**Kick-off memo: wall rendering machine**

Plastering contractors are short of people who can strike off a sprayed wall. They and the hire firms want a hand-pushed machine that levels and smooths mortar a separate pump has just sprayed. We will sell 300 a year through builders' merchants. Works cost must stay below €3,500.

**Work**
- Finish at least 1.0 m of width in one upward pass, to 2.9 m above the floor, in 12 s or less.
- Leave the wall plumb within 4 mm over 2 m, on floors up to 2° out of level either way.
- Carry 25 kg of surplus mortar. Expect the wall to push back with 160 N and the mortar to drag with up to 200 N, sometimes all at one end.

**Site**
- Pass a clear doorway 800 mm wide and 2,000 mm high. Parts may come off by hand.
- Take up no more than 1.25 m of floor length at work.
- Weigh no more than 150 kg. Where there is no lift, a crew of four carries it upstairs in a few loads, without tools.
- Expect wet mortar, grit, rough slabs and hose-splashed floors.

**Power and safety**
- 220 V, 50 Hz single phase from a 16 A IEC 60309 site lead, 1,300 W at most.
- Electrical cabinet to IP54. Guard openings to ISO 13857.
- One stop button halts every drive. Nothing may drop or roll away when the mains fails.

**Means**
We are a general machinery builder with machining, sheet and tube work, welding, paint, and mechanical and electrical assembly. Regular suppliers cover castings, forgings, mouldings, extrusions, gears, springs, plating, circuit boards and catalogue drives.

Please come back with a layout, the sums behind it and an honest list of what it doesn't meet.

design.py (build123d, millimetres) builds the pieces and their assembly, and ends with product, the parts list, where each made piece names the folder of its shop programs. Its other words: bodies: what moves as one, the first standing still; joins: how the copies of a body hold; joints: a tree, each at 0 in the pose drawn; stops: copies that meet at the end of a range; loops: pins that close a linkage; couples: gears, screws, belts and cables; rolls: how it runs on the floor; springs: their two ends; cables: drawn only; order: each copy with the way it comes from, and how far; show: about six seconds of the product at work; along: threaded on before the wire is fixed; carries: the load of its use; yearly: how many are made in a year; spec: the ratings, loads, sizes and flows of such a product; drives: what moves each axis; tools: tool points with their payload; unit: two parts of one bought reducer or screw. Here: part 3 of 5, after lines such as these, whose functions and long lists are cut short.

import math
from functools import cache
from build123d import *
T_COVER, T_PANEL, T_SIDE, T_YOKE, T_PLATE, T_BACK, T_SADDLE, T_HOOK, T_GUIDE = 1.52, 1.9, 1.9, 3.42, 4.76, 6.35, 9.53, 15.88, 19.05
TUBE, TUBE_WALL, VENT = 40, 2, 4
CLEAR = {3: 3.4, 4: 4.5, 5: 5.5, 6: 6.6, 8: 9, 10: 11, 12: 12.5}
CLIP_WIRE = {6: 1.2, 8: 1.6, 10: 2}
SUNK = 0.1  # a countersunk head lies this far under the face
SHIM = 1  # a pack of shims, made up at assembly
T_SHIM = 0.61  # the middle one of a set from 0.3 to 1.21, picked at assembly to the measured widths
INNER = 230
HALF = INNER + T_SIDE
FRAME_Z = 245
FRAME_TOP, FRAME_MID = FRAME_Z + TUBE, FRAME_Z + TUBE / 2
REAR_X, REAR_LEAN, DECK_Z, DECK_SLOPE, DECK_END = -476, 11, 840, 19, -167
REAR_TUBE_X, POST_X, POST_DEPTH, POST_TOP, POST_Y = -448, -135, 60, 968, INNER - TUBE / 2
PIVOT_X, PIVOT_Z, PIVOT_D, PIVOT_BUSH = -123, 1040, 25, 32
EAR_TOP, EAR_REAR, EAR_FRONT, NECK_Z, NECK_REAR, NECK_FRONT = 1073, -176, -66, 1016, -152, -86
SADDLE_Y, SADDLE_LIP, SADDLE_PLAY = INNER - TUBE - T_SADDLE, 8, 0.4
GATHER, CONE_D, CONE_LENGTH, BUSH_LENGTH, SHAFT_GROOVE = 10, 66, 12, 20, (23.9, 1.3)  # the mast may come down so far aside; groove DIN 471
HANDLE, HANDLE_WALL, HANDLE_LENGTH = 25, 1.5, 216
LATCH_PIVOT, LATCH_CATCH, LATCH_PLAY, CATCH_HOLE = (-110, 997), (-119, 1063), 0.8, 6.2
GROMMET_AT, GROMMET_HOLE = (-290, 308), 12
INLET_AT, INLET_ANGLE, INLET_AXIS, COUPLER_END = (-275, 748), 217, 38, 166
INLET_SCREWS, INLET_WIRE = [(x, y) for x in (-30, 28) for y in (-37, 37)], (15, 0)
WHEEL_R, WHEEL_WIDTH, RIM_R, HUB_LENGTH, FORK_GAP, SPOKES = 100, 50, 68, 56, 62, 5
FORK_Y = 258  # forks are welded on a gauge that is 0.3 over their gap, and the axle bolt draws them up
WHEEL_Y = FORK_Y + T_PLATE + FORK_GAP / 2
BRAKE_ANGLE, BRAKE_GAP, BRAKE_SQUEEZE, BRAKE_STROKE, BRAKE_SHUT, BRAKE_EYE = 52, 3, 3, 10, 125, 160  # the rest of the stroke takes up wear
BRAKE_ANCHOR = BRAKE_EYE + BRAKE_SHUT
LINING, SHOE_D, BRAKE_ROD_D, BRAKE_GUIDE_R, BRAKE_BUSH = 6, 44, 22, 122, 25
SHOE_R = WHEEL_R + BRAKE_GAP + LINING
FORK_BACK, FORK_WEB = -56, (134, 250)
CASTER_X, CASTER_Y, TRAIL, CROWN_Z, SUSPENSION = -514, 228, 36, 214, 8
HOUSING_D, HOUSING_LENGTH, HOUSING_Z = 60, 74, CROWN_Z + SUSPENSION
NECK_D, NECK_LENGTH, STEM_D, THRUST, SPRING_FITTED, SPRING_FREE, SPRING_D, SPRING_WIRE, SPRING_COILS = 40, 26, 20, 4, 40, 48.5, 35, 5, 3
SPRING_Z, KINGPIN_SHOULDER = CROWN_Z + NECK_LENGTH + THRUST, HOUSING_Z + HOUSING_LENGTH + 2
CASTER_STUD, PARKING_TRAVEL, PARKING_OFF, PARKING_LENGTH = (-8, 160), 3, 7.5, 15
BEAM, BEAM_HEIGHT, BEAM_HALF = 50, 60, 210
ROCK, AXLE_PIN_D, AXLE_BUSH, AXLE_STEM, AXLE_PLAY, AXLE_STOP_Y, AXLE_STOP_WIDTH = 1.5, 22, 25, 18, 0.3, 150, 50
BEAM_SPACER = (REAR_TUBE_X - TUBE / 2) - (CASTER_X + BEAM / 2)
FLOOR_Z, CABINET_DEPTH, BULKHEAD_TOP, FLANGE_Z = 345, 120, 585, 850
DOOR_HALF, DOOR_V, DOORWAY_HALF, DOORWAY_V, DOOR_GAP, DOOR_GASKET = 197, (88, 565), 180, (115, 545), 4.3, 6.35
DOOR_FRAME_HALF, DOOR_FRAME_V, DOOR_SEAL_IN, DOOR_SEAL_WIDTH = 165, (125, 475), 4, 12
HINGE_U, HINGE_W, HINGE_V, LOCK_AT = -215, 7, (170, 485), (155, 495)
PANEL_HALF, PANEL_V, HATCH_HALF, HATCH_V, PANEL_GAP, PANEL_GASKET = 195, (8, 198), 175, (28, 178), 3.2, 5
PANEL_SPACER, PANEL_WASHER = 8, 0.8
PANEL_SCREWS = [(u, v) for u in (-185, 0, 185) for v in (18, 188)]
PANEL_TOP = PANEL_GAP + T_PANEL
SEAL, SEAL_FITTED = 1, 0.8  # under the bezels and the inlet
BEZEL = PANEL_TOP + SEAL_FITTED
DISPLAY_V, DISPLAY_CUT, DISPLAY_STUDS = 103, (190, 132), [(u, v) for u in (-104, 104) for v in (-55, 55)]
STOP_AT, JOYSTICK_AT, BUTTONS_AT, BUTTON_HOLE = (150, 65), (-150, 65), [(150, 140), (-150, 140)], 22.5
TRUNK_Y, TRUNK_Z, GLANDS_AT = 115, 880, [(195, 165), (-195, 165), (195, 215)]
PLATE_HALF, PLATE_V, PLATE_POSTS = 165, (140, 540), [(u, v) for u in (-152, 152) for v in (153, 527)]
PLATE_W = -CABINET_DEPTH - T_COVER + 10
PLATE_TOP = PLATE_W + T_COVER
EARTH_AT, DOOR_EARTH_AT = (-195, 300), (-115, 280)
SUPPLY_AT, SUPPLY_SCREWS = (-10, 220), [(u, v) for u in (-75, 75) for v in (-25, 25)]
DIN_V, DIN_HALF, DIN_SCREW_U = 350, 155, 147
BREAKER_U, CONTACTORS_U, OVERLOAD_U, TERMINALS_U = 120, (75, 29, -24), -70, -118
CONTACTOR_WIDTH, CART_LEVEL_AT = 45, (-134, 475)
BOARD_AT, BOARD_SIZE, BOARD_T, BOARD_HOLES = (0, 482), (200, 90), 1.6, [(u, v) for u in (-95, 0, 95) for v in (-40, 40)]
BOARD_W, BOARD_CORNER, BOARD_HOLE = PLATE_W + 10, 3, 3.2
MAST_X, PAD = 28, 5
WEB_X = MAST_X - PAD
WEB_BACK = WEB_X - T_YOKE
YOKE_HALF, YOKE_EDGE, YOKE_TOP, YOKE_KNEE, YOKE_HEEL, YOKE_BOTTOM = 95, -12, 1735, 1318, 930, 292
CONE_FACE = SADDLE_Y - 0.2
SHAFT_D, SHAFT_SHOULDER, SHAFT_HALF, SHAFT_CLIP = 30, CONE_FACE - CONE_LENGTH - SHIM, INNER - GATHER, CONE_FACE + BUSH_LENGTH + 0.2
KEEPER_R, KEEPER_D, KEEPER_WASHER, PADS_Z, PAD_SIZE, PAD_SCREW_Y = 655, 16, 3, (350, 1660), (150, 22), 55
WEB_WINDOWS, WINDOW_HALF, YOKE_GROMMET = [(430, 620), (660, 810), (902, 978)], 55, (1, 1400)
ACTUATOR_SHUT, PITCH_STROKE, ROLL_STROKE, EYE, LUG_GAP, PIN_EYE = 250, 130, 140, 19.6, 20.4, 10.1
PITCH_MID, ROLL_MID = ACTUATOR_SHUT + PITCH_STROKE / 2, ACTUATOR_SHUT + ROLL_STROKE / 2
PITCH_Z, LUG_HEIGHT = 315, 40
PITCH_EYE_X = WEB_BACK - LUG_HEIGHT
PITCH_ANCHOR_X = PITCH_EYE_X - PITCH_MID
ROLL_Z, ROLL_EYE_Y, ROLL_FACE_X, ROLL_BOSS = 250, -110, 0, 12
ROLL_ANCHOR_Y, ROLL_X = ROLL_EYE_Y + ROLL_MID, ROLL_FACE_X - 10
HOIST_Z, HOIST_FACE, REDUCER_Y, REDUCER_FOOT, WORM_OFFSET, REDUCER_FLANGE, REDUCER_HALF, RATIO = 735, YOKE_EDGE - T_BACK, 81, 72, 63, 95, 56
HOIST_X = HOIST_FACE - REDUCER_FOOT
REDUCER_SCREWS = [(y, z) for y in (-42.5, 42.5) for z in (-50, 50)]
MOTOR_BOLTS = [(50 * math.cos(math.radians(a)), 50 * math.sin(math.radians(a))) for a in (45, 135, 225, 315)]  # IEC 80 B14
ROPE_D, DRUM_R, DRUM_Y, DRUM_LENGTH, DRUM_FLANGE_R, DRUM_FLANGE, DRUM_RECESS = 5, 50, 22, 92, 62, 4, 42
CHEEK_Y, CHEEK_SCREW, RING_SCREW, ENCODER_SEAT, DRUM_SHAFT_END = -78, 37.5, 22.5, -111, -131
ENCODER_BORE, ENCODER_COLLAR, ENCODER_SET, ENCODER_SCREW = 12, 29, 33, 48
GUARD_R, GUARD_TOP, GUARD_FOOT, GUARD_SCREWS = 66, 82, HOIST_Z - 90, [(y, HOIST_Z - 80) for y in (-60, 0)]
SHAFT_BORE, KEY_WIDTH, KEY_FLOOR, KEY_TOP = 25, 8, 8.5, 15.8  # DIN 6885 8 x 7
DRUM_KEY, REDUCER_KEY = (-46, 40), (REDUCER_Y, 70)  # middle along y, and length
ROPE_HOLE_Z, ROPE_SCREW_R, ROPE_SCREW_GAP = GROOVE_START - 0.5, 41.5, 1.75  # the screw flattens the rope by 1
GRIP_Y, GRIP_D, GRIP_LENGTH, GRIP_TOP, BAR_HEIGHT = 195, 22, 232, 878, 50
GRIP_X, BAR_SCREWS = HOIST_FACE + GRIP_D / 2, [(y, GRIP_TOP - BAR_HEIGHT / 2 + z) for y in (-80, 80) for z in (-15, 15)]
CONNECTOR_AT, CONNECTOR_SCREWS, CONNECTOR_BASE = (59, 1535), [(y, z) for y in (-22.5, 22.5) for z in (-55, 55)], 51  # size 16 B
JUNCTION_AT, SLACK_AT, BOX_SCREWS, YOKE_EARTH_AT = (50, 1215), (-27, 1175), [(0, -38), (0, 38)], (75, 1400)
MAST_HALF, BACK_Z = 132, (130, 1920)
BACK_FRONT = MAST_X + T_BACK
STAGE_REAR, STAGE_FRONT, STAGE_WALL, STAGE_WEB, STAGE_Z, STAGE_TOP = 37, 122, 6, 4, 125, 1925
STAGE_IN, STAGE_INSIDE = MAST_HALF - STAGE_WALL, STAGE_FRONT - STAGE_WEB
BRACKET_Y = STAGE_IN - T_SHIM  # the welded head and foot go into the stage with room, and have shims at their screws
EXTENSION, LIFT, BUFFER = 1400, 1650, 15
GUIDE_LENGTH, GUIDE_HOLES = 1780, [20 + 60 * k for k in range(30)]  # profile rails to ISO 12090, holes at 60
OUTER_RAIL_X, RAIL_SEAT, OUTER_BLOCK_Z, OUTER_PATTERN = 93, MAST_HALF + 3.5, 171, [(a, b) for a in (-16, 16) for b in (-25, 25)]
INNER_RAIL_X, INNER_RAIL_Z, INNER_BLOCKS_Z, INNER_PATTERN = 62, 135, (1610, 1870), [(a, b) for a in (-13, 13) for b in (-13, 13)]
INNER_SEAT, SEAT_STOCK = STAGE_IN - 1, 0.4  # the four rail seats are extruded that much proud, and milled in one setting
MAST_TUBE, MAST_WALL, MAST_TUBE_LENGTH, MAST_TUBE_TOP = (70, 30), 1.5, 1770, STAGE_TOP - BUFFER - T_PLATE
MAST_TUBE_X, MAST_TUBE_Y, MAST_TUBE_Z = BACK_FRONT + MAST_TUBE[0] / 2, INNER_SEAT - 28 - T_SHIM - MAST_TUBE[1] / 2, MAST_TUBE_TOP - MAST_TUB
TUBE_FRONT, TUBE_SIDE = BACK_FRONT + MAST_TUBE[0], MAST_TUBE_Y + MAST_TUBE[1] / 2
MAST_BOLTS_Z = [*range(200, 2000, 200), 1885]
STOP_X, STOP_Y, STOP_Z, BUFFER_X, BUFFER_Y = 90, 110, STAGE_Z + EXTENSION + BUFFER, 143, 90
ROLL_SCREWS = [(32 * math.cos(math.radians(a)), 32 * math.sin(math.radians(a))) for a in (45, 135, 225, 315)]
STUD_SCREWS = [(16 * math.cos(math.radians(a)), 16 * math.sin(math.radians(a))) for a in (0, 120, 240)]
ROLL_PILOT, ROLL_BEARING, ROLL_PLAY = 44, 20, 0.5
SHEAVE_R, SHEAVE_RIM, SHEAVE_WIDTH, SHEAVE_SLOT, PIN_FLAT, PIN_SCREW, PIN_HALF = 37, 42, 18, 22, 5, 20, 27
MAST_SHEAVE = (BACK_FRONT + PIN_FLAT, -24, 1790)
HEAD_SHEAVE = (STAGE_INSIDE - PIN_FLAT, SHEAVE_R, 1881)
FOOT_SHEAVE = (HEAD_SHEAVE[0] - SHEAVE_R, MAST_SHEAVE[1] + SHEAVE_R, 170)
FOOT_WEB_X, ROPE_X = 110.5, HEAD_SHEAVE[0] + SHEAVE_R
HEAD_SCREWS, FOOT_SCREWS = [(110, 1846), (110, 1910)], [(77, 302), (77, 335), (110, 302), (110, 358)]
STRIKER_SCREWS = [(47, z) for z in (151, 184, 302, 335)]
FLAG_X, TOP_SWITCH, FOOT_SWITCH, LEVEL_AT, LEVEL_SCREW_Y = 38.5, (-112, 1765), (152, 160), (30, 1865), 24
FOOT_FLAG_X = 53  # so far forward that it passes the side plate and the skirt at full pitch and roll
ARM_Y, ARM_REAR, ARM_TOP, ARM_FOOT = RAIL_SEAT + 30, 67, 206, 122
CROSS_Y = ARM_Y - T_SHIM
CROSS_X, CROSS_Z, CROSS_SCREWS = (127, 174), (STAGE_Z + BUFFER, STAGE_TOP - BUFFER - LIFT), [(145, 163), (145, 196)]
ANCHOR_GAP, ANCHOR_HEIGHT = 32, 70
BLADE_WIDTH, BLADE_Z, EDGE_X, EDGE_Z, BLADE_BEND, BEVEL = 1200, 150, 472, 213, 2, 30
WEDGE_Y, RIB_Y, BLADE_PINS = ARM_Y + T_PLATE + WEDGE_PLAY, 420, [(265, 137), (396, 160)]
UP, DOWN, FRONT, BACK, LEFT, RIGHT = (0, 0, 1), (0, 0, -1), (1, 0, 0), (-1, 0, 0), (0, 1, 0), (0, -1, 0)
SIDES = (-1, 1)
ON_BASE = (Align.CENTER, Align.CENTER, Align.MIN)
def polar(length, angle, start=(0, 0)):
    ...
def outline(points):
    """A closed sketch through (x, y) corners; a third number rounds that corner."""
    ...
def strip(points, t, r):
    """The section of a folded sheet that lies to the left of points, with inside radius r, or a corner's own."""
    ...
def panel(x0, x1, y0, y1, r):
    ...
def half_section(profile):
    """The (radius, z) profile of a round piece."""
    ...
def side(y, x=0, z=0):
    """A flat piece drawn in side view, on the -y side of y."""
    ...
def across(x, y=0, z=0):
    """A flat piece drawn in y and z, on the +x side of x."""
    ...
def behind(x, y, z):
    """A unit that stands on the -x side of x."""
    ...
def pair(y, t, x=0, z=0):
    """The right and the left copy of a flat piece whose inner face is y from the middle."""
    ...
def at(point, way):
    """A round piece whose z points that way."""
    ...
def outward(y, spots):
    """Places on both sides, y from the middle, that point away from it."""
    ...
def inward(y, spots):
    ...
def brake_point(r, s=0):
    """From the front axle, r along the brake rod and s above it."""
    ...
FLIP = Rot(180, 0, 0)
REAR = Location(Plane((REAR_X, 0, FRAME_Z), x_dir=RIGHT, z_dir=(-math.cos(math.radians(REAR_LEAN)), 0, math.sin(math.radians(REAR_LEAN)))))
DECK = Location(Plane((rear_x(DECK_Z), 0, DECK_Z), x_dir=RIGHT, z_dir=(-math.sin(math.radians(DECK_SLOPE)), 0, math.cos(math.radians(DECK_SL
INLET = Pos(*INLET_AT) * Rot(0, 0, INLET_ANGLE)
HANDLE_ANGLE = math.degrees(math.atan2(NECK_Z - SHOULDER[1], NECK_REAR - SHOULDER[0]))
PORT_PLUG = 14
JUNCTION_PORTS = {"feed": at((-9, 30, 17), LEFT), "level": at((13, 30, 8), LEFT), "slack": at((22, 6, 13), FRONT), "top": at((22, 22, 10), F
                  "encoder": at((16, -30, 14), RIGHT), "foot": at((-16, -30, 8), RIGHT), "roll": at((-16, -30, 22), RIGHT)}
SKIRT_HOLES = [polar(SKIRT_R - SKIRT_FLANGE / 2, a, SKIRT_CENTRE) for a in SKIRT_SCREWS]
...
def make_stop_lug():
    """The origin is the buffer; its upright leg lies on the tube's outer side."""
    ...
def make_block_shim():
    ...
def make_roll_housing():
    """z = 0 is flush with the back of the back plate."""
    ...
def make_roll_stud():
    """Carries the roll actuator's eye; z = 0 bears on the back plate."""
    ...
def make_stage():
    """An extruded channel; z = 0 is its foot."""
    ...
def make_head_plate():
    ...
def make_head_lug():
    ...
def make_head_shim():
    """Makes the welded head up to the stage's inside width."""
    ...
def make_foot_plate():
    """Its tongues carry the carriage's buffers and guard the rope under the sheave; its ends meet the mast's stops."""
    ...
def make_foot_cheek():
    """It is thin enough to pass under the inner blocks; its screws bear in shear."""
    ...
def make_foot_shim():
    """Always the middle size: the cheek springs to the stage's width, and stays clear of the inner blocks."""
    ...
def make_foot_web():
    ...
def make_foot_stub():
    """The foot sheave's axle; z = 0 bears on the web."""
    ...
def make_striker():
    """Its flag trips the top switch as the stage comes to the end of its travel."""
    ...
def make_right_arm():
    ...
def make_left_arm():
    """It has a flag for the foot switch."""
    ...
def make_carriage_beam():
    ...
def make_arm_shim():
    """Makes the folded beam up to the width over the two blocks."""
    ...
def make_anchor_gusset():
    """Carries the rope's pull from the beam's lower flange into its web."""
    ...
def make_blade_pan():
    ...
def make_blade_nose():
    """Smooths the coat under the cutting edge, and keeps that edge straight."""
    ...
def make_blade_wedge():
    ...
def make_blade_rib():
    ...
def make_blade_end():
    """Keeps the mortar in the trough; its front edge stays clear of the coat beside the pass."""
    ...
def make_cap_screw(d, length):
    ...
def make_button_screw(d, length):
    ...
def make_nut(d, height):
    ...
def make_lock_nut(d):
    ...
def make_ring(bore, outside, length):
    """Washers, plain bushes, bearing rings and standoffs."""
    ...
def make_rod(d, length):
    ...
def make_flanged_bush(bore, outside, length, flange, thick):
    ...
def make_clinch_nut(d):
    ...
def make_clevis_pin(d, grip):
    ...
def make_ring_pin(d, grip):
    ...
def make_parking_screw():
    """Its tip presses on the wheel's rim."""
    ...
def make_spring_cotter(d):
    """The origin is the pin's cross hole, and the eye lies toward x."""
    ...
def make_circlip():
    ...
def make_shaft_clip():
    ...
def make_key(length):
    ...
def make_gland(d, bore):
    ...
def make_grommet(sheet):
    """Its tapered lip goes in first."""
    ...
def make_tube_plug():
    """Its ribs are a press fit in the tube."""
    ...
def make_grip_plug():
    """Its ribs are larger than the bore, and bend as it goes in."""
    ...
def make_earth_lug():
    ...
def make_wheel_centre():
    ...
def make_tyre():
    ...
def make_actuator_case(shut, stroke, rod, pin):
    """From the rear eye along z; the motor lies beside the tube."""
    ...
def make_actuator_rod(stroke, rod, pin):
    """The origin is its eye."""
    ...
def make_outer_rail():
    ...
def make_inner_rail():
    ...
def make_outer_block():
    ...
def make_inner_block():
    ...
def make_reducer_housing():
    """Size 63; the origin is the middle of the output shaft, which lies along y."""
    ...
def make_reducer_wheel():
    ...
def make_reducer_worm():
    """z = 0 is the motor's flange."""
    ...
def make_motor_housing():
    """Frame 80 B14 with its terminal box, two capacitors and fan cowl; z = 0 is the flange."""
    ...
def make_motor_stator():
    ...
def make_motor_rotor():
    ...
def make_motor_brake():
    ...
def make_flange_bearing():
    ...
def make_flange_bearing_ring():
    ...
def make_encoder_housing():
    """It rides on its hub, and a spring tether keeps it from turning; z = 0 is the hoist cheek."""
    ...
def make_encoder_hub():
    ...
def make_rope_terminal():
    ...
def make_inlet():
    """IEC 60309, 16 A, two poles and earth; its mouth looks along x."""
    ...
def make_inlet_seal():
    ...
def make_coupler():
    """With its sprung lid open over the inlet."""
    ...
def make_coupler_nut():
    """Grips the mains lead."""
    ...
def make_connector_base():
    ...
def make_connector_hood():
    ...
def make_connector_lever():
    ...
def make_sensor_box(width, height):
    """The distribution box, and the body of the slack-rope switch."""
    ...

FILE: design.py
def make_distribution_box():
    with BuildPart() as box:  # with its M8 plugs
        add(make_sensor_box(44, 30))
        with Locations(*JUNCTION_PORTS.values()):
            Cylinder(5, PORT_PLUG, align=ON_BASE)
    return box.part


def make_slack_switch():
    with BuildPart() as switch:
        add(make_sensor_box(30, 24))
        extrude(Plane.YZ.offset(15) * outline([(-12, 10, 3), (-22, 8, 3), (-68, 31, 3), (-62, 40, 3), (-12, 20, 3)]), amount=3)
        with Locations(at((0, -63, 35), FRONT)):
            Cylinder(7, 90)
    return switch.part


def make_inclinometer():
    with BuildPart() as sensor:
        extrude(panel(-30, 30, -10, 10, 4), amount=4)
        extrude(panel(-18, 18, -25, 25, 3), amount=26)
        with Locations(*[(s * LEVEL_SCREW_Y, 0) for s in SIDES]):
            Hole(CLEAR[4] / 2)
    return sensor.part


def make_end_switch():
    with BuildPart() as switch:  # M12 x 1
        revolve(half_section([(0, MAST_X + 2 - FLAG_X), (6, MAST_X + 2 - FLAG_X), (6, 24), (4, 27), (0, 27)]), Axis.Z)
    return switch.part


def make_hinge_pin_half():
    with BuildPart() as half:
        revolve(Plane.XY * outline([(0, -30), (3, -30), (6, -26), (6, 0), (3, 0), (3, 19), (2, 20), (0, 20)]), Axis.Y)
        with Locations((0, -13, -HINGE_W)):
            Box(10, 24, HINGE_W - 2, align=ON_BASE)
    return half.part


def make_hinge_door_half():
    with BuildPart() as half:
        with Locations((2, 13, DOOR_GAP + T_COVER - HINGE_W)):
            Box(30, 24, 4, align=(Align.MIN, Align.CENTER, Align.MIN))
        revolve(Plane.XY * outline([(0, 0), (6, 0), (6, 26), (3, 30), (0, 30)]), Axis.Y)
        with Locations(at((0, 0, 0), LEFT)):
            Hole(3.05, depth=21)
    return half.part


def make_lock_housing():
    with BuildPart() as housing:
        revolve(half_section([(5.05, -16), (9.5, -16), (9.5, 0), (14, 0), (14, 3), (12, 6), (7.05, 6), (7.05, -4), (5.05, -4)]), Axis.Z)
    return housing.part


def make_lock_core():
    with BuildPart() as core:
        revolve(half_section([(0, -16.1), (5, -16.1), (5, -4), (7, -4), (7, 5), (0, 5)]), Axis.Z)
        with Locations((0, 0, -16.1)):
            Box(7, 7, 2.8, align=(Align.CENTER, Align.CENTER, Align.MAX))
        with Locations((0, 0, -18.9)):
            Hole(2, depth=9)
        with Locations((0, 0, 5)):
            Box(2, 9, 8, mode=Mode.SUBTRACT)
    return core.part


def make_lock_cam():
    reach = -DOOR_GAP - 2 * T_COVER
    with BuildPart() as cam:
        extrude(Plane.XZ * strip([(35, reach), (23, reach), (16, -16.1), (-9, -16.1)], 3, 1), amount=8, both=True)
        for s in SIDES:  # ramps that draw the door onto its gasket
            extrude(Plane.YZ.offset(23.5) * outline([(s * 2, reach), (s * 8, reach), (s * 8, reach - 2.2)]), amount=12, dir=FRONT, mode=Mode.SUBTRACT)
        Box(7.05, 7.05, 60, mode=Mode.SUBTRACT)
    return cam.part


def make_display():
    with BuildPart() as display:
        extrude(panel(-111, 111, -73, 73, 5), amount=6)
        extrude(Plane.XY.offset(4) * panel(-80, 80, -48, 48, 2), amount=2, mode=Mode.SUBTRACT)
        extrude(panel(-DISPLAY_CUT[0] / 2, DISPLAY_CUT[0] / 2, -DISPLAY_CUT[1] / 2, DISPLAY_CUT[1] / 2, 2), amount=-26)
        with Locations(*DISPLAY_STUDS):
            Cylinder(2, 10, align=(Align.CENTER, Align.CENTER, Align.MAX))
    return display.part


def make_display_seal():
    w, h = (size / 2 + 0.2 for size in DISPLAY_CUT)
    with BuildPart() as seal:
        extrude(panel(-110, 110, -72.5, 72.5, 5), amount=SEAL)
        extrude(panel(-w, w, -h, h, 2), amount=SEAL, mode=Mode.SUBTRACT)
        with Locations(*DISPLAY_STUDS):
            Hole(2)
    return seal.part


def make_display_glass():
    with BuildPart() as glass:
        extrude(panel(-80, 80, -48, 48, 2), amount=1.5)
    return glass.part


@cache
def make_operator(kind):
    """Stop button, joystick and push button for a 22 mm hole."""
    head = {"stop": [(14, 8), (9, 8), (9, 17), (20, 19), (20, 26, 3), (0, 31)], "joystick": [(14, 6), (9, 12), (4, 22), (4, 42), (11, 48, 6), (11, 64, 8), (0, 64)], "button": [(14, 4, 1), (10, 4), (10, 6, 1), (0, 6)]}[kind]
    with BuildPart() as operator:
        revolve(half_section([(0, -34), (9.5, -34), (9.5, -18), (11, -18), (11, 0), (14, 0), *head]), Axis.Z)
    return operator.part


def make_din_rail():
    with BuildPart() as rail:  # EN 60715, 35 x 7.5
        extrude(Plane.YZ * outline([(-13.5, 0), (13.5, 0), (13.5, 6.5), (17.5, 6.5), (17.5, 7.5), (12.5, 7.5), (12.5, 1), (-12.5, 1), (-12.5, 7.5), (-17.5, 7.5), (-17.5, 6.5), (-13.5, 6.5)]), amount=DIN_HALF, both=True)
        with Locations(*[(s * DIN_SCREW_U, 0) for s in SIDES]):
            Hole(CLEAR[4] / 2)
    return rail.part


@cache
def make_switchgear(width, half, height):
    """A unit that clips on the rail; z = 0 is the electrical plate."""
    edge = [(17, 3), (half, 3), (half, 0.68 * height), (22, 0.68 * height), (22, height, 2)]
    claw = [(17.5, 7.5), (17.5, 6.5), (17, 6.5)]
    with BuildPart() as unit:
        extrude(Plane.YZ * outline(claw + edge + [(-p[0], *p[1:]) for p in (claw + edge)[::-1]]), amount=width / 2, both=True)
    return unit.part


def make_power_supply():
    with BuildPart() as supply:
        Box(215, 115, 30, align=ON_BASE)
        with Locations((107.5, 0, 18)):
            Box(30, 100, 12, align=ON_BASE, mode=Mode.SUBTRACT)
        with Locations(*SUPPLY_SCREWS):
            Hole(2, depth=6)
    return supply.part


# ================================================================ places
BRAKES = [Location(Plane((0, s * WHEEL_Y, WHEEL_R), x_dir=RIGHT, z_dir=(brake_point(1)[0], 0, brake_point(1)[1]))) for s in SIDES]
BRAKE_CASES = [brake * Pos(0, 0, BRAKE_ANCHOR) * Rot(0, 180, 0) for brake in BRAKES]
BRAKE_ANCHOR_AT = [(brake_point(BRAKE_ANCHOR)[0], WHEEL_R + brake_point(BRAKE_ANCHOR)[1])]
AXLES = [(x, s * y, WHEEL_R) for x, y in ((0, WHEEL_Y), (CASTER_X - TRAIL, CASTER_Y)) for s in SIDES]
WHEELS = [at(axle, (0, math.copysign(1, axle[1]), 0)) for axle in AXLES]
WHEEL_ENDS = [wheel * end for wheel in WHEELS for end in (Pos(), FLIP)]
CASTERS = [Pos(CASTER_X, s * CASTER_Y) for s in SIDES]
PARKING = [at((CASTER_X + CASTER_STUD[0], s * (CASTER_Y + WHEEL_WIDTH / 2 - 2 + PARKING_TRAVEL + PARKING_LENGTH), CASTER_STUD[1]), (0, s, 0)) for s in SIDES]
AXLE_PIN = at((REAR_TUBE_X - TUBE / 2, 0, FRAME_MID), BACK)
AXLE_STOP_Z = FRAME_Z - (AXLE_STOP_Y + AXLE_STOP_WIDTH / 2) * math.tan(math.radians(ROCK))
HANDLES = [Location(Plane((NECK_REAR, s * (INNER - HANDLE / 2), NECK_Z - (HANDLE / 2 + 1) / math.cos(math.radians(HANDLE_ANGLE))), x_dir=LEFT, z_dir=(polar(1, HANDLE_ANGLE)[0], 0, polar(1, HANDLE_ANGLE)[1]))) for s in SIDES]
INLET_FACE = side(-HALF - SEAL_FITTED) * INLET
BULKHEAD_BACK = -CABINET_DEPTH - T_COVER
LOCK = REAR * Pos(*LOCK_AT, DOOR_GAP + T_COVER)
EARTH_FACES = [REAR * Pos(*EARTH_AT, -CABINET_DEPTH), REAR * Pos(*DOOR_EARTH_AT, DOOR_GAP) * Rot(0, 180, 0), behind(WEB_BACK, *YOKE_EARTH_AT) * Rot(0, 0, 180)]
OPERATORS = [DECK * Pos(*spot, BEZEL) for spot in (STOP_AT, JOYSTICK_AT, *BUTTONS_AT)]
PITCH_CASE = Location(Plane((PITCH_ANCHOR_X, 0, PITCH_Z), x_dir=RIGHT, z_dir=FRONT))
ROLL_CASE = Location(Plane((ROLL_X, ROLL_ANCHOR_Y, ROLL_Z), x_dir=BACK, z_dir=RIGHT))
GRIPS = [Pos(GRIP_X, s * GRIP_Y, GRIP_TOP - GRIP_LENGTH) for s in SIDES]
DRUM_AXIS = at((HOIST_X, 0, HOIST_Z), LEFT)
DRUM = at((HOIST_X, DRUM_Y, HOIST_Z), RIGHT)
OUTBOARD = at((HOIST_X, CHEEK_Y - T_PLATE, HOIST_Z), RIGHT)
MOTOR = Pos(HOIST_X - WORM_OFFSET, REDUCER_Y, HOIST_Z - REDUCER_FLANGE)
CONNECTOR, JUNCTION, SLACK = (behind(WEB_BACK, *spot) for spot in (CONNECTOR_AT, JUNCTION_AT, SLACK_AT))
LEVELS = [behind(MAST_X, *LEVEL_AT), REAR * Pos(*CART_LEVEL_AT, PLATE_TOP) * Rot(0, 0, 90)]
SWITCH_SEATS = [at((MAST_X, *spot), BACK) for spot in (TOP_SWITCH, FOOT_SWITCH)]
SWITCHES = [seat * Pos(0, 0, FLAG_X - flag) for seat, flag in zip(SWITCH_SEATS, (FLAG_X, FOOT_FLAG_X))]
KEEPERS = [at((MAST_X, 0, PIVOT_Z + s * KEEPER_R), BACK) for s in SIDES]
SHEAVES = [at(MAST_SHEAVE, LEFT) * Rot(0, 0, 180), at(HEAD_SHEAVE, LEFT), at(FOOT_SHEAVE, BACK)]
SHAFT_ENDS = [at((MAST_X + ROLL_BEARING + ROLL_PLAY, 0, PIVOT_Z), FRONT), DRUM_AXIS * Pos(0, 0, REDUCER_Y + REDUCER_HALF), AXLE_PIN * Pos(0, 0, BEAM_SPACER + BEAM + AXLE_PLAY)]
TERMINAL = Pos(ROPE_X, HEAD_SHEAVE[1], CROSS_Z[0])


def guides(x, y, z, facing):
    """The right and the left rail or block; facing is 1 outward and -1 inward."""
    return [Pos(x, s * y, z) * Rot(0, 0, 90 - 90 * s * facing) for s in SIDES]


FASTENERS = {
    "Latch screw": outward(HALF, [LATCH_PIVOT]),
    "Latch nut": inward(INNER - T_HOOK, [LATCH_PIVOT]),
    "Catch pin": outward(HALF, [LATCH_CATCH]),
    "Skirt screw": inward(INNER, SKIRT_HOLES),
    "Brake anchor screw": outward(FORK_Y + FORK_GAP + 2 * T_PLATE, BRAKE_ANCHOR_AT),
    "Brake anchor nut": inward(FORK_Y, BRAKE_ANCHOR_AT),
    "Brake pin": [brake * Pos(0, 0, BRAKE_EYE) * Rot(-90, 0, 0) * Pos(0, 0, -10) for brake in BRAKES],
    "Axle bolt": [wheel * Pos(0, 0, FORK_GAP / 2 + T_PLATE) for wheel in WHEELS],
    "Axle nut": [wheel * FLIP * Pos(0, 0, FORK_GAP / 2 + T_PLATE) for wheel in WHEELS],
    "Parking screw": PARKING,
    "Kingpin washer": [caster * Pos(0, 0, KINGPIN_SHOULDER + 0.1) for caster in CASTERS],
    "Kingpin nut": [caster * Pos(0, 0, KINGPIN_SHOULDER + 3.1) for caster in CASTERS],
    "Inlet nut": [INLET_FACE * Pos(*spot, -SEAL_FITTED - T_SIDE) * FLIP for spot in INLET_SCREWS],
    "Inlet screw": [INLET_FACE * Pos(*spot, 4) for spot in INLET_SCREWS],
    "Panel nut": [DECK * Pos(*spot, -T_COVER) * FLIP for spot in PANEL_SCREWS],
    "Panel spacer": [DECK * Pos(*spot) for spot in PANEL_SCREWS],
    "Panel washer": [DECK * Pos(*spot, PANEL_TOP) for spot in PANEL_SCREWS],
    "Panel screw": [DECK * Pos(*spot, PANEL_TOP + PANEL_WASHER) for spot in PANEL_SCREWS],
    "Display nut": [DECK * Pos(u, DISPLAY_V + v, PANEL_GAP) * FLIP for u, v in DISPLAY_STUDS],
    "Operator nut": [operator * Pos(0, 0, PANEL_GAP - BEZEL) * FLIP for operator in OPERATORS],
    "Operator seal": [operator * Pos(0, 0, -SEAL) for operator in OPERATORS],
    "Plate standoff": [REAR * Pos(*spot, BULKHEAD_BACK) for spot in PLATE_POSTS],
    "Plate screw": [REAR * Pos(*spot, PLATE_TOP) for spot in PLATE_POSTS],
    "Board standoff": [REAR * Pos(BOARD_AT[0] + u, BOARD_AT[1] + v, PLATE_W) for u, v in BOARD_HOLES],
    "Board screw": [REAR * Pos(BOARD_AT[0] + u, BOARD_AT[1] + v, BOARD_W + BOARD_T) for u, v in BOARD_HOLES],
    "Supply screw": [REAR * Pos(SUPPLY_AT[0] + u, SUPPLY_AT[1] + v, PLATE_W) * FLIP for u, v in SUPPLY_SCREWS],
    "DIN rail nut": [REAR * Pos(s * DIN_SCREW_U, DIN_V, PLATE_W) * FLIP for s in SIDES],
    "DIN rail screw": [REAR * Pos(s * DIN_SCREW_U, DIN_V, PLATE_TOP + 1) for s in SIDES],
    "Gland": [REAR * Pos(*spot, BULKHEAD_BACK) * FLIP for spot in GLANDS_AT],
    "Gland nut": [REAR * Pos(*spot, -CABINET_DEPTH) for spot in GLANDS_AT],
    "Trunk gland": [at((DECK_END, TRUNK_Y, TRUNK_Z), FRONT)],
    "Trunk gland nut": [at((DECK_END - T_COVER, TRUNK_Y, TRUNK_Z), BACK)],
    "Earth stud": [face * Pos(0, 0, -t) for face, t in zip(EARTH_FACES, (T_COVER, T_COVER, T_YOKE))],
    "Earth lug": EARTH_FACES,
    "Earth nut": [face * Pos(0, 0, 1) for face in EARTH_FACES],
    "Lock nut": [LOCK * Pos(0, 0, -T_COVER) * FLIP],
    "Lock screw": [LOCK * Pos(0, 0, -19.1) * FLIP],
    "Pitch pin": [at((x, -LUG_GAP / 2 - T_PLATE, PITCH_Z), RIGHT) * Rot(0, 0, 180) for x in (PITCH_EYE_X, PITCH_ANCHOR_X)],
    "Roll eye pin": [at((ROLL_FACE_X - 20, y, ROLL_Z), BACK) for y in (ROLL_ANCHOR_Y, ROLL_EYE_Y)],
    "Pad screw": [at((MAST_X - 0.5 - SUNK, s * PAD_SCREW_Y, z), FRONT) for z in PADS_Z for s in SIDES],
    "Keeper screw": [at((BACK_FRONT - SUNK, 0, PIVOT_Z + s * KEEPER_R), FRONT) for s in SIDES],
    "End screw": [end * Pos(0, 0, T_PLATE) for end in SHAFT_ENDS],
    "Bar screw": [at((HOIST_FACE - T_BACK, y, z), BACK) for y, z in BAR_SCREWS],
    "Reducer screw": [at((YOKE_EDGE, REDUCER_Y + y, HOIST_Z + z), FRONT) for y, z in REDUCER_SCREWS],
    "Motor bolt": [MOTOR * Pos(*spot, 10) for spot in MOTOR_BOLTS],
    "Bearing stud": [OUTBOARD * Pos(0, s * CHEEK_SCREW, -T_PLATE) for s in SIDES],
    "Bearing nut": [OUTBOARD * Pos(0, s * CHEEK_SCREW, 9) for s in SIDES],
    "Guard screw": [at((HOIST_FACE - T_COVER, y, z), BACK) for y, z in GUARD_SCREWS],
    "Rope screw": [DRUM * Pos(ROPE_SCREW_R, 0, -ROPE_SCREW_GAP) * FLIP],
    "Ring screw": [OUTBOARD * at((-16.49, 0, RING_SCREW), BACK)],
    "Hub screw": [OUTBOARD * at((0, 9.99, ENCODER_SET), LEFT)],
    "Encoder screw": [OUTBOARD * Pos(-ENCODER_SCREW, 0, 1)],
    "Connector screw": [CONNECTOR * Pos(*spot, 5) for spot in CONNECTOR_SCREWS],
    "Box screw": [box * Pos(*spot, 4) for box in (JUNCTION, SLACK) for spot in BOX_SCREWS],
    "Inclinometer screw": [level * Pos(s * LEVEL_SCREW_Y, 0, 4) for level in LEVELS for s in SIDES],
    "Inclinometer nut": [LEVELS[1] * Pos(s * LEVEL_SCREW_Y, 0, -T_COVER) * FLIP for s in SIDES],
    "End switch": SWITCHES,
    "Switch nut": SWITCH_SEATS,
    "Mast nut": [at((MAST_X, s * MAST_TUBE_Y, z), BACK) for s in SIDES for z in MAST_BOLTS_Z],
    "Mast bolt": [at((BACK_FRONT + MAST_WALL, s * MAST_TUBE_Y, z), FRONT) for s in SIDES for z in MAST_BOLTS_Z],
    "Inner block screw": inward(TUBE_SIDE - MAST_WALL, [(INNER_RAIL_X + a, z + b) for z in INNER_BLOCKS_Z for a, b in INNER_PATTERN]),
    "Mast buffer": [at((x, s * y, z), way) for x, y, z, way in ((MAST_TUBE_X, MAST_TUBE_Y, STAGE_TOP - BUFFER, UP), (STOP_X, STOP_Y, STOP_Z, DOWN)) for s in SIDES],
    "Head buffer": [at((BUFFER_X, s * BUFFER_Y, STAGE_TOP), DOWN) for s in SIDES],
    "Foot buffer": [at((BUFFER_X, s * BUFFER_Y, STAGE_Z), UP) for s in SIDES],
    "Roll housing screw": [at((MAST_X + SUNK, y, PIVOT_Z + z), BACK) for y, z in ROLL_SCREWS],
    "Stud screw": [at((BACK_FRONT - SUNK, ROLL_EYE_Y + y, ROLL_Z + z), FRONT) for y, z in STUD_SCREWS],
    "Mast sheave screw": [at((MAST_X, MAST_SHEAVE[1] + s * PIN_SCREW, MAST_SHEAVE[2]), BACK) for s in SIDES],

    "Head sheave screw": [at((STAGE_FRONT, HEAD_SHEAVE[1] + s * PIN_SCREW, HEAD_SHEAVE[2]), FRONT) for s in SIDES],
    "Foot sheave washer": [SHEAVES[2] * Pos(0, 0, 5.5)],
    "Foot sheave screw": [SHEAVES[2] * Pos(0, 0, 7.1)],
    "Inner rail screw": outward(MAST_HALF, [(INNER_RAIL_X, INNER_RAIL_Z + z) for z in GUIDE_HOLES]),
    "Outer rail screw": outward(RAIL_SEAT + 9, [(OUTER_RAIL_X, STAGE_Z + z) for z in GUIDE_HOLES]),
    "Head screw": outward(MAST_HALF, HEAD_SCREWS),
    "Foot screw": outward(MAST_HALF, FOOT_SCREWS),
    "Striker screw": [at((x, -MAST_HALF, z), RIGHT) for x, z in STRIKER_SCREWS],
    "Arm screw": outward(ARM_Y + T_PLATE - SUNK, [(OUTER_RAIL_X + a, OUTER_BLOCK_Z + b) for a, b in OUTER_PATTERN]),
    "Carriage nut": inward(CROSS_Y - T_YOKE, CROSS_SCREWS),
    "Carriage screw": outward(ARM_Y + T_PLATE, CROSS_SCREWS),
    "Terminal nut": [TERMINAL * Pos(0, 0, T_YOKE)],
    "Terminal lock nut": [TERMINAL * FLIP],
    "Blade pin": outward(WEDGE_Y + T_PLATE, BLADE_PINS),
}
CLEVIS = {"Catch": (6, T_HOOK + T_SIDE), "Pitch": (10, LUG_GAP + 2 * T_PLATE), "Blade": (8, WEDGE_Y + T_PLATE - ARM_Y)}  # diameter and grip
FASTENERS |= {f"{name} cotter": [pin * Pos(0, 0, -grip - CLIP_WIRE[d] / 2 - 0.2) for pin in FASTENERS[f"{name} pin"]] for name, (d, grip) in CLEVIS.items()}


def placed(places, piece):
    return [place * piece for place in places]


def fitted(name, piece):
    return placed(FASTENERS[name], piece)


if __name__ == "__main__":
    assembly = Compound(children=[
        side(0, REAR_TUBE_X, FRAME_MID) * make_rear_tube(),  # Rear tube-1
        side(0, POST_X, FRAME_MID) * make_front_tube(),  # Front tube-1
        *placed([across(REAR_TUBE_X + TUBE / 2, s * POST_Y, FRAME_MID) for s in SIDES], make_side_rail()),  # Side rail
        *placed([Pos(POST_X, s * POST_Y, FRAME_TOP) for s in SIDES], make_post()),  # Post
        *placed([Pos(POST_X, s * POST_Y, POST_TOP) for s in SIDES], make_post_cap()),  # Post cap
        side(-INNER) * make_right_side_plate(),  # Right side plate-1
        side(HALF) * make_left_side_plate(),  # Left side plate-1
        *placed(pair(SADDLE_Y, T_SADDLE), make_saddle()),  # Saddle
        *placed(pair(INNER - TUBE, TUBE), make_ear_web()),  # Ear web
        *placed(HANDLES, make_handle()),  # Handle
        *placed([handle * Pos(0, 0, -HANDLE_LENGTH) * FLIP for handle in HANDLES], make_tube_plug()),  # Handle plug
        *placed(pair(INNER - T_HOOK, T_HOOK), make_latch_hook()),  # Latch hook
        *placed(outward(CONE_FACE, [(PIVOT_X, PIVOT_Z)]), make_ring(PIVOT_D, PIVOT_BUSH, BUSH_LENGTH)),  # Pivot bush
        *placed(outward(CONE_FACE - CONE_LENGTH, [(PIVOT_X, PIVOT_Z)]), make_guide_cone()),  # Guide cone
        *placed(outward(SHAFT_CLIP + 0.1, [(PIVOT_X, PIVOT_Z)]), make_shaft_clip()),  # Shaft clip
        *placed(pair(YOKE_HALF - (T_YOKE + T_BACK) / 2, T_BACK), make_mast_rest()),  # Mast rest
        *placed(outward(SHAFT_SHOULDER, [(PIVOT_X, PIVOT_Z)]), make_ring(PIVOT_D, 35, SHIM)),  # Pivot shim
        *placed(pair(LUG_GAP / 2, T_PLATE), make_anchor_lug()),  # Anchor lug
        *placed(inward(HALF, [GROMMET_AT]), make_grommet(T_SIDE)),  # Grommet
        Pos() * make_shell(),  # Shell-1
        Pos() * make_bulkhead(),  # Bulkhead-1
        *placed(pair(INNER - T_COVER, T_COVER), make_deck_cheek()),  # Deck cheek
        REAR * Pos(0, 0, DOOR_GAP) * make_door(),  # Door-1
        *placed([REAR * at((s * (DOOR_FRAME_HALF - HANDLE / 2), DOOR_FRAME_V[0], DOOR_GAP - HANDLE / 2), LEFT) for s in SIDES], make_door_stile()),  # Door stile
        *placed([REAR * across(0, v - s * HANDLE / 2, DOOR_GAP - HANDLE / 2) for s, v in zip(SIDES, DOOR_FRAME_V)], make_door_rail()),  # Door rail
        REAR * Pos(0, 0, DOOR_GAP - DOOR_GASKET) * make_door_gasket(),  # Door gasket-1
        *placed([REAR * Pos(HINGE_U, v, HINGE_W) for v in HINGE_V], make_hinge_pin_half()),  # Hinge pin half
        *placed([REAR * Pos(HINGE_U, v, HINGE_W) for v in HINGE_V], make_hinge_door_half()),  # Hinge door half
        LOCK * make_lock_housing(),  # Lock housing-1
        LOCK * make_lock_core(),  # Lock core-1
        LOCK * make_lock_cam(),  # Lock cam-1
        DECK * Pos(0, 0, PANEL_GAP) * make_control_panel(),  # Control panel-1
        DECK * Pos(0, 0, PANEL_GAP - PANEL_GASKET) * make_panel_gasket(),  # Panel gasket-1
        DECK * Pos(0, DISPLAY_V, BEZEL) * make_display(),  # Display-1
        DECK * Pos(0, DISPLAY_V, BEZEL - SEAL) * make_display_seal(),  # Display seal-1
        DECK * Pos(0, DISPLAY_V, BEZEL + 4) * make_display_glass(),  # Display glass-1
        OPERATORS[0] * make_operator("stop"),  # Stop button-1
        OPERATORS[1] * make_operator("joystick"),  # Joystick-1
        *placed(OPERATORS[2:], make_operator("button")),  # Push button
        REAR * Pos(0, 0, PLATE_W) * make_electrical_plate(),  # Electrical plate-1
        REAR * Pos(*BOARD_AT, BOARD_W) * make_controller_board(),  # Controller board-1
        REAR * Pos(*SUPPLY_AT, PLATE_TOP) * make_power_supply(),  # Power supply-1
        REAR * Pos(0, DIN_V, PLATE_TOP) * make_din_rail(),  # DIN rail-1
        REAR * Pos(BREAKER_U, DIN_V, PLATE_TOP) * make_switchgear(36, 42, 76),  # Breaker-1
        *placed([REAR * Pos(u, DIN_V, PLATE_TOP) for u in CONTACTORS_U], make_switchgear(CONTACTOR_WIDTH, 38, 84)),  # Contactor
        REAR * Pos(sum(CONTACTORS_U[1:]) / 2, DIN_V, PLATE_TOP) * make_switchgear(CONTACTORS_U[1] - CONTACTORS_U[2] - CONTACTOR_WIDTH - 0.4, 30, 70),  # Interlock-1
        REAR * Pos(OVERLOAD_U, DIN_V, PLATE_TOP) * make_switchgear(45, 38, 72),  # Overload relay-1
        REAR * Pos(TERMINALS_U, DIN_V, PLATE_TOP) * make_switchgear(44, 38, 60),  # Terminal block-1
        INLET_FACE * make_inlet(),  # Inlet-1
        INLET_FACE * Pos(0, 0, -SEAL) * make_inlet_seal(),  # Inlet seal-1
        INLET_FACE * make_coupler(),  # Coupler-1
        INLET_FACE * at((COUPLER_END, 0, INLET_AXIS), FRONT) * make_coupler_nut(),  # Coupler nut-1
        Pos(0, -HALF) * make_right_skirt_skin(),  # Right skirt skin-1
        Pos(0, HALF) * make_left_skirt_skin(),  # Left skirt skin-1
        Pos(0, -HALF) * make_right_skirt_top(),  # Right skirt top-1
        Pos(0, HALF) * make_left_skirt_top(),  # Left skirt top-1
        *placed(pair(HALF, T_PLATE), make_skirt_flange()),  # Skirt flange
        *placed(pair(FORK_Y, T_PLATE, 0, WHEEL_R) + pair(WHEEL_Y + FORK_GAP / 2, T_PLATE, 0, WHEEL_R), make_fork_cheek()),  # Fork cheek
        *placed([brake * Pos(0, FORK_BACK + 4 + T_PLATE, 0) * Rot(90, 0, 0) for brake in BRAKES], make_fork_web()),  # Fork web
        *placed([brake * Pos(0, 0, BRAKE_GUIDE_R) for brake in BRAKES], make_brake_guide()),  # Brake guide
        *placed([brake * Pos(0, 0, BRAKE_GUIDE_R) for brake in BRAKES], make_ring(BRAKE_ROD_D, BRAKE_BUSH, 19)),  # Brake bush
        *placed([brake * Pos(0, 0, SHOE_R) for brake in BRAKES], make_brake_rod()),  # Brake rod
        *placed([brake * Pos(0, 0, SHOE_R - LINING) for brake in BRAKES], make_brake_lining()),  # Brake lining
        *placed(BRAKE_CASES, make_actuator_case(BRAKE_SHUT, BRAKE_STROKE, 16, 6)),  # Brake actuator
        *placed([brake * Pos(0, 0, BRAKE_EYE) * Rot(0, 180, 90) for brake in BRAKES], make_actuator_rod(BRAKE_STROKE, 16, 6)),  # Brake ram
        *placed([case * at((s * EYE / 2, 0, 0), (s, 0, 0)) for case in BRAKE_CASES for s in SIDES], make_brake_spacer()),  # Brake spacer
        *placed(WHEELS, make_wheel_centre()),  # Wheel centre
        *placed(WHEELS, make_tyre()),  # Tyre
        *placed([end * Pos(0, 0, HUB_LENGTH / 2 - 14) for end in WHEEL_ENDS], make_ring(29.2, 47, 14)),  # Wheel bearing outer
        *placed([end * Pos(0, 0, HUB_LENGTH / 2 - 14) for end in WHEEL_ENDS], make_ring(20, 28.6, 14)),  # Wheel bearing inner
        *placed([end * Pos(0, 0, FORK_GAP / 2) * FLIP for end in WHEEL_ENDS], make_axle_bush()),  # Axle bush
        Pos(CASTER_X, 0, FRAME_MID) * Rot(0, 0, 90) * make_rear_beam(),  # Rear beam-1
        AXLE_PIN * make_axle_pin(),  # Axle pin-1
        *placed([AXLE_PIN * Pos(0, 0, BEAM_SPACER + z) for z in (0, BEAM - 19)], make_ring(AXLE_PIN_D, AXLE_BUSH, 19)),  # Beam bush
        *placed([Pos(CASTER_X + BEAM / 2, s * AXLE_STOP_Y, AXLE_STOP_Z) for s in SIDES], make_axle_stop()),  # Axle stop
        *placed([caster * Pos(0, 0, HOUSING_Z) for caster in CASTERS], make_spring_housing()),  # Spring housing
        *placed([caster * Pos(0, 0, HOUSING_Z) for caster in CASTERS], make_ring(NECK_D, NECK_D + 4, 16)),  # Neck bush
        *placed([caster * Pos(0, 0, HOUSING_Z + HOUSING_LENGTH) * FLIP for caster in CASTERS], make_flanged_bush(STEM_D, 26, 11.5, 34, 2)),  # Stem bush
        *placed([caster * Pos(0, 0, SPRING_Z - THRUST) for caster in CASTERS], make_ring(STEM_D, 35, THRUST)),  # Thrust bearing
        *placed([caster * Pos(0, 0, SPRING_Z) for caster in CASTERS], make_caster_spring()),  # Caster spring
        *placed([caster * Pos(0, 0, CROWN_Z) for caster in CASTERS], make_kingpin()),  # Kingpin
        *placed([caster * Pos(0, 0, CROWN_Z - T_PLATE) for caster in CASTERS], make_caster_crown()),  # Caster crown
        *placed([caster * cheek for caster in CASTERS for cheek in pair(FORK_GAP / 2, T_PLATE)], make_caster_cheek()),  # Caster cheek
        Pos() * make_yoke(),  # Yoke-1
        at((PIVOT_X, 0, PIVOT_Z), LEFT) * make_cross_shaft(),  # Cross shaft-1
        at((WEB_BACK, 0, PIVOT_Z), FRONT) * make_roll_pin(),  # Roll pin-1
        *placed(SHAFT_ENDS, make_end_washer()),  # End washer
        *placed(pair(LUG_GAP / 2, T_PLATE, PITCH_EYE_X, PITCH_Z), make_pitch_lug()),  # Pitch lug
        across(ROLL_FACE_X + ROLL_BOSS) * make_roll_arm(),  # Roll arm-1
        at((ROLL_FACE_X + ROLL_BOSS, ROLL_ANCHOR_Y, ROLL_Z), BACK) * make_roll_boss(),  # Roll boss-1
        *placed([across(WEB_X, 0, z) for z in PADS_Z], make_wear_pad()),  # Wear pad
        *placed(KEEPERS, make_ring(6, 12, SHIM)),  # Keeper shim
        *placed([keeper * Pos(0, 0, SHIM) for keeper in KEEPERS], make_keeper()),  # Keeper
        *placed([keeper * Pos(0, 0, PAD + T_YOKE + 0.1) for keeper in KEEPERS], make_keeper_washer()),  # Keeper washer
        across(HOIST_FACE - T_BACK) * make_carrying_bar(),  # Carrying bar-1
        *placed(GRIPS, make_grip()),  # Grip
        *placed([grip * end for end in (FLIP, Pos(0, 0, GRIP_LENGTH)) for grip in GRIPS], make_grip_plug()),  # Grip plug
        PITCH_CASE * make_actuator_case(ACTUATOR_SHUT, PITCH_STROKE, 20, 10),  # Foot actuator-1
        ROLL_CASE * make_actuator_case(ACTUATOR_SHUT, ROLL_STROKE, 20, 10),  # Roll actuator-1
        PITCH_CASE * Pos(0, 0, PITCH_MID) * make_actuator_rod(PITCH_STROKE, 20, 10),  # Foot ram-1
        ROLL_CASE * Pos(0, 0, ROLL_MID) * make_actuator_rod(ROLL_STROKE, 20, 10),  # Roll ram-1
        across(HOIST_FACE) * make_hoist_plate(),  # Hoist plate-1
        side(CHEEK_Y, HOIST_X, HOIST_Z) * make_hoist_cheek(),  # Hoist cheek-1
        Pos(HOIST_X, REDUCER_Y, HOIST_Z) * make_reducer_housing(),  # Reducer housing-1
        DRUM_AXIS * Pos(0, 0, REDUCER_Y) * make_reducer_wheel(),  # Reducer wheel-1
        MOTOR * make_reducer_worm(),  # Reducer worm-1
        MOTOR * make_motor_housing(),  # Motor housing-1
        MOTOR * make_motor_stator(),  # Motor stator-1
        MOTOR * make_motor_rotor(),  # Motor rotor-1
        MOTOR * make_motor_brake(),  # Motor brake-1
        DRUM * make_drum(),  # Drum-1
        Pos() * make_drum_guard(),  # Drum guard-1
        DRUM_AXIS * make_drum_shaft(),  # Drum shaft-1
        DRUM_AXIS * Pos(KEY_FLOOR, 0, DRUM_KEY[0]) * make_key(DRUM_KEY[1]),  # Drum key-1
        DRUM_AXIS * Pos(KEY_FLOOR, 0, REDUCER_KEY[0]) * make_key(REDUCER_KEY[1]),  # Reducer key-1
        DRUM * Pos(0, 0, DRUM_LENGTH) * make_drum_spacer(),  # Drum spacer-1
        OUTBOARD * make_flange_bearing(),  # Flange bearing-1
        OUTBOARD * make_flange_bearing_ring(),  # Flange bearing ring-1
        OUTBOARD * make_encoder_housing(),  # Encoder housing-1
        OUTBOARD * make_encoder_hub(),  # Encoder hub-1
        CONNECTOR * make_connector_base(),  # Connector base-1
        CONNECTOR * Pos(0, 0, CONNECTOR_BASE) * make_connector_hood(),  # Connector hood-1
        *placed([CONNECTOR * Pos(0, 0, CONNECTOR_BASE) * Rot(0, 0, a) for a in (0, 180)], make_connector_lever()),  # Connector lever
        JUNCTION * make_distribution_box(),  # Distribution box-1
        SLACK * make_slack_switch(),  # Slack-rope switch-1
        at((YOKE_GROMMET[0], -YOKE_HALF, YOKE_GROMMET[1]), LEFT) * make_grommet(T_YOKE),  # Yoke grommet-1
        *placed(LEVELS, make_inclinometer()),  # Inclinometer
        across(MAST_X) * make_back_plate(),  # Back plate-1
        Pos(MAST_TUBE_X, -MAST_TUBE_Y, MAST_TUBE_Z) * make_right_mast_tube(),  # Right mast tube-1
        Pos(MAST_TUBE_X, MAST_TUBE_Y, MAST_TUBE_Z) * make_left_mast_tube(),  # Left mast tube-1
        *placed([Pos(MAST_TUBE_X, s * MAST_TUBE_Y, MAST_TUBE_TOP) for s in SIDES], make_tube_cap()),  # Tube cap
        *placed(guides(STOP_X, STOP_Y, STOP_Z, 1), make_stop_lug()),  # Stop lug
        *placed([place for z in INNER_BLOCKS_Z for place in outward(TUBE_SIDE, [(INNER_RAIL_X, z)])], make_block_shim()),  # Block shim
        *placed([place for z in INNER_BLOCKS_Z for place in guides(INNER_RAIL_X, INNER_SEAT, z, -1)], make_inner_block()),  # Inner block
        across(MAST_X, 0, PIVOT_Z) * make_roll_housing(),  # Roll housing-1
        across(MAST_X, 0, PIVOT_Z) * make_flanged_bush(PIVOT_D, PIVOT_BUSH, ROLL_BEARING, 42, PAD),  # Roll bush-1
        behind(MAST_X, ROLL_EYE_Y, ROLL_Z) * Rot(0, 0, 180) * make_roll_stud(),  # Roll stud-1
        *placed(SHEAVES, make_sheave()),  # Sheave
        *placed([sheave * Pos(0, 0, -5.5) for sheave in SHEAVES], make_ring(22, 35, 11)),  # Sheave bearing outer
        *placed([sheave * Pos(0, 0, -5.5) for sheave in SHEAVES], make_ring(15, 21.4, 11)),  # Sheave bearing inner
        *placed([sheave * Pos(0, 0, 5.5) for sheave in SHEAVES], make_circlip()),  # Circlip
        *placed(SHEAVES[:2], make_sheave_pin()),  # Sheave pin
        *placed([sheave * end * Pos(0, 0, 5.5) for sheave in SHEAVES[:2] for end in (Pos(), FLIP)], make_sheave_spacer()),  # Sheave spacer
        Pos(0, 0, STAGE_Z) * make_stage(),  # Stage-1
        *placed(guides(INNER_RAIL_X, INNER_SEAT, INNER_RAIL_Z, -1), make_inner_rail()),  # Inner rail
        *placed(guides(OUTER_RAIL_X, RAIL_SEAT, STAGE_Z, 1), make_outer_rail()),  # Outer rail
        Pos(0, 0, STAGE_TOP) * make_head_plate(),  # Head plate-1
        *placed(pair(BRACKET_Y - T_BACK, T_BACK), make_head_lug()),  # Head lug
        *placed(pair(BRACKET_Y, T_SHIM), make_head_shim()),  # Head shim
        Pos(0, 0, STAGE_Z - T_PLATE) * make_foot_plate(),  # Foot plate-1
        *placed(pair(BRACKET_Y - T_YOKE, T_YOKE), make_foot_cheek()),  # Foot cheek
        *placed(pair(BRACKET_Y, T_SHIM), make_foot_shim()),  # Foot shim
        across(FOOT_WEB_X) * make_foot_web(),  # Foot web-1
        at((FOOT_WEB_X, *FOOT_SHEAVE[1:]), BACK) * make_foot_stub(),  # Foot stub-1
        side(T_YOKE - STAGE_IN) * make_striker(),  # Striker-1
        *placed(guides(OUTER_RAIL_X, RAIL_SEAT, OUTER_BLOCK_Z, 1), make_outer_block()),  # Outer block
        side(-ARM_Y) * make_right_arm(),  # Right arm-1
        side(ARM_Y + T_PLATE) * make_left_arm(),  # Left arm-1
        Pos() * make_carriage_beam(),  # Carriage beam-1
        *placed(pair(CROSS_Y, T_SHIM), make_arm_shim()),  # Arm shim
        *placed([Pos(0, HEAD_SHEAVE[1]) * place for place in pair(ANCHOR_GAP / 2, T_YOKE)], make_anchor_gusset()),  # Anchor gusset
        TERMINAL * make_rope_terminal(),  # Rope terminal-1
        Pos() * make_blade_pan(),  # Blade pan-1
        Pos() * make_blade_nose(),  # Blade nose-1
        *placed(pair(WEDGE_Y, T_PLATE), make_blade_wedge()),  # Blade wedge
        *placed(pair(RIB_Y, T_PANEL), make_blade_rib()),  # Blade rib
        *placed(pair(BLADE_WIDTH / 2 - T_COVER, T_COVER), make_blade_end()),  # Blade end
        *fitted("Latch screw", make_button_screw(6, 30)),  # Latch screw
        *fitted("Latch nut", make_lock_nut(6)),  # Latch nut
        *fitted("Catch pin", make_clevis_pin(*CLEVIS["Catch"])),  # Catch pin
        *fitted("Catch cotter", make_spring_cotter(6)),  # Catch cotter
        *fitted("Skirt screw", make_button_screw(6, 10)),  # Skirt screw
        *fitted("Brake anchor screw", make_cap_screw(6, 80)),  # Brake anchor screw
        *fitted("Brake anchor nut", make_lock_nut(6)),  # Brake anchor nut
        *fitted("Brake pin", make_ring(3.6, 6, 20)),  # Brake pin
        *fitted("Axle bolt", make_cap_screw(12, 90)),  # Axle bolt
        *fitted("Axle nut", make_lock_nut(12)),  # Axle nut
        *fitted("Parking screw", make_parking_screw()),  # Parking screw
        *fitted("Kingpin washer", make_ring(17, 30, 3)),  # Kingpin washer
        *fitted("Kingpin nut", make_lock_nut(16)),  # Kingpin nut
        *fitted("Inlet nut", make_clinch_nut(4)),  # Inlet nut
        *fitted("Inlet screw", make_button_screw(4, 10)),  # Inlet screw
        *fitted("Panel nut", make_clinch_nut(4)),  # Panel nut
        *fitted("Panel spacer", make_ring(4.3, PANEL_SPACER, PANEL_GAP)),  # Panel spacer
        *fitted("Panel washer", make_ring(4.3, 9, PANEL_WASHER)),  # Panel washer
        *fitted("Panel screw", make_button_screw(4, 12)),  # Panel screw
        *fitted("Display nut", make_lock_nut(4)),  # Display nut
        *fitted("Operator nut", make_nut(22, 5)),  # Operator nut
        *fitted("Operator seal", make_ring(22, 28, SEAL)),  # Operator seal
        *fitted("Plate standoff", make_ring(5, 7.1, 10)),  # Plate standoff
        *fitted("Plate screw", make_button_screw(5, 10)),  # Plate screw
        *fitted("Board standoff", make_ring(3, 4.2, 10)),  # Board standoff
        *fitted("Board screw", make_cap_screw(3, 8)),  # Board screw
        *fitted("Supply screw", make_button_screw(4, 6)),  # Supply screw
        *fitted("DIN rail nut", make_clinch_nut(4)),  # DIN rail nut
        *fitted("DIN rail screw", make_button_screw(4, 8)),  # DIN rail screw
        *fitted("Gland", make_gland(16, 8)),  # Gland
        *fitted("Gland nut", make_nut(16, 5)),  # Gland nut
        *fitted("Trunk gland", make_gland(20, 12.5)),  # Trunk gland
        *fitted("Trunk gland nut", make_nut(20, 6)),  # Trunk gland nut
        *fitted("Earth stud", make_rod(6, 12)),  # Earth stud
        *fitted("Earth lug", make_earth_lug()),  # Earth lug
        *fitted("Earth nut", make_lock_nut(6)),  # Earth nut
        *fitted("Lock nut", make_nut(19, 4)),  # Lock nut
        *fitted("Lock screw", make_button_screw(4, 8)),  # Lock screw
        *fitted("Pitch pin", make_ring_pin(*CLEVIS["Pitch"])),  # Pitch pin
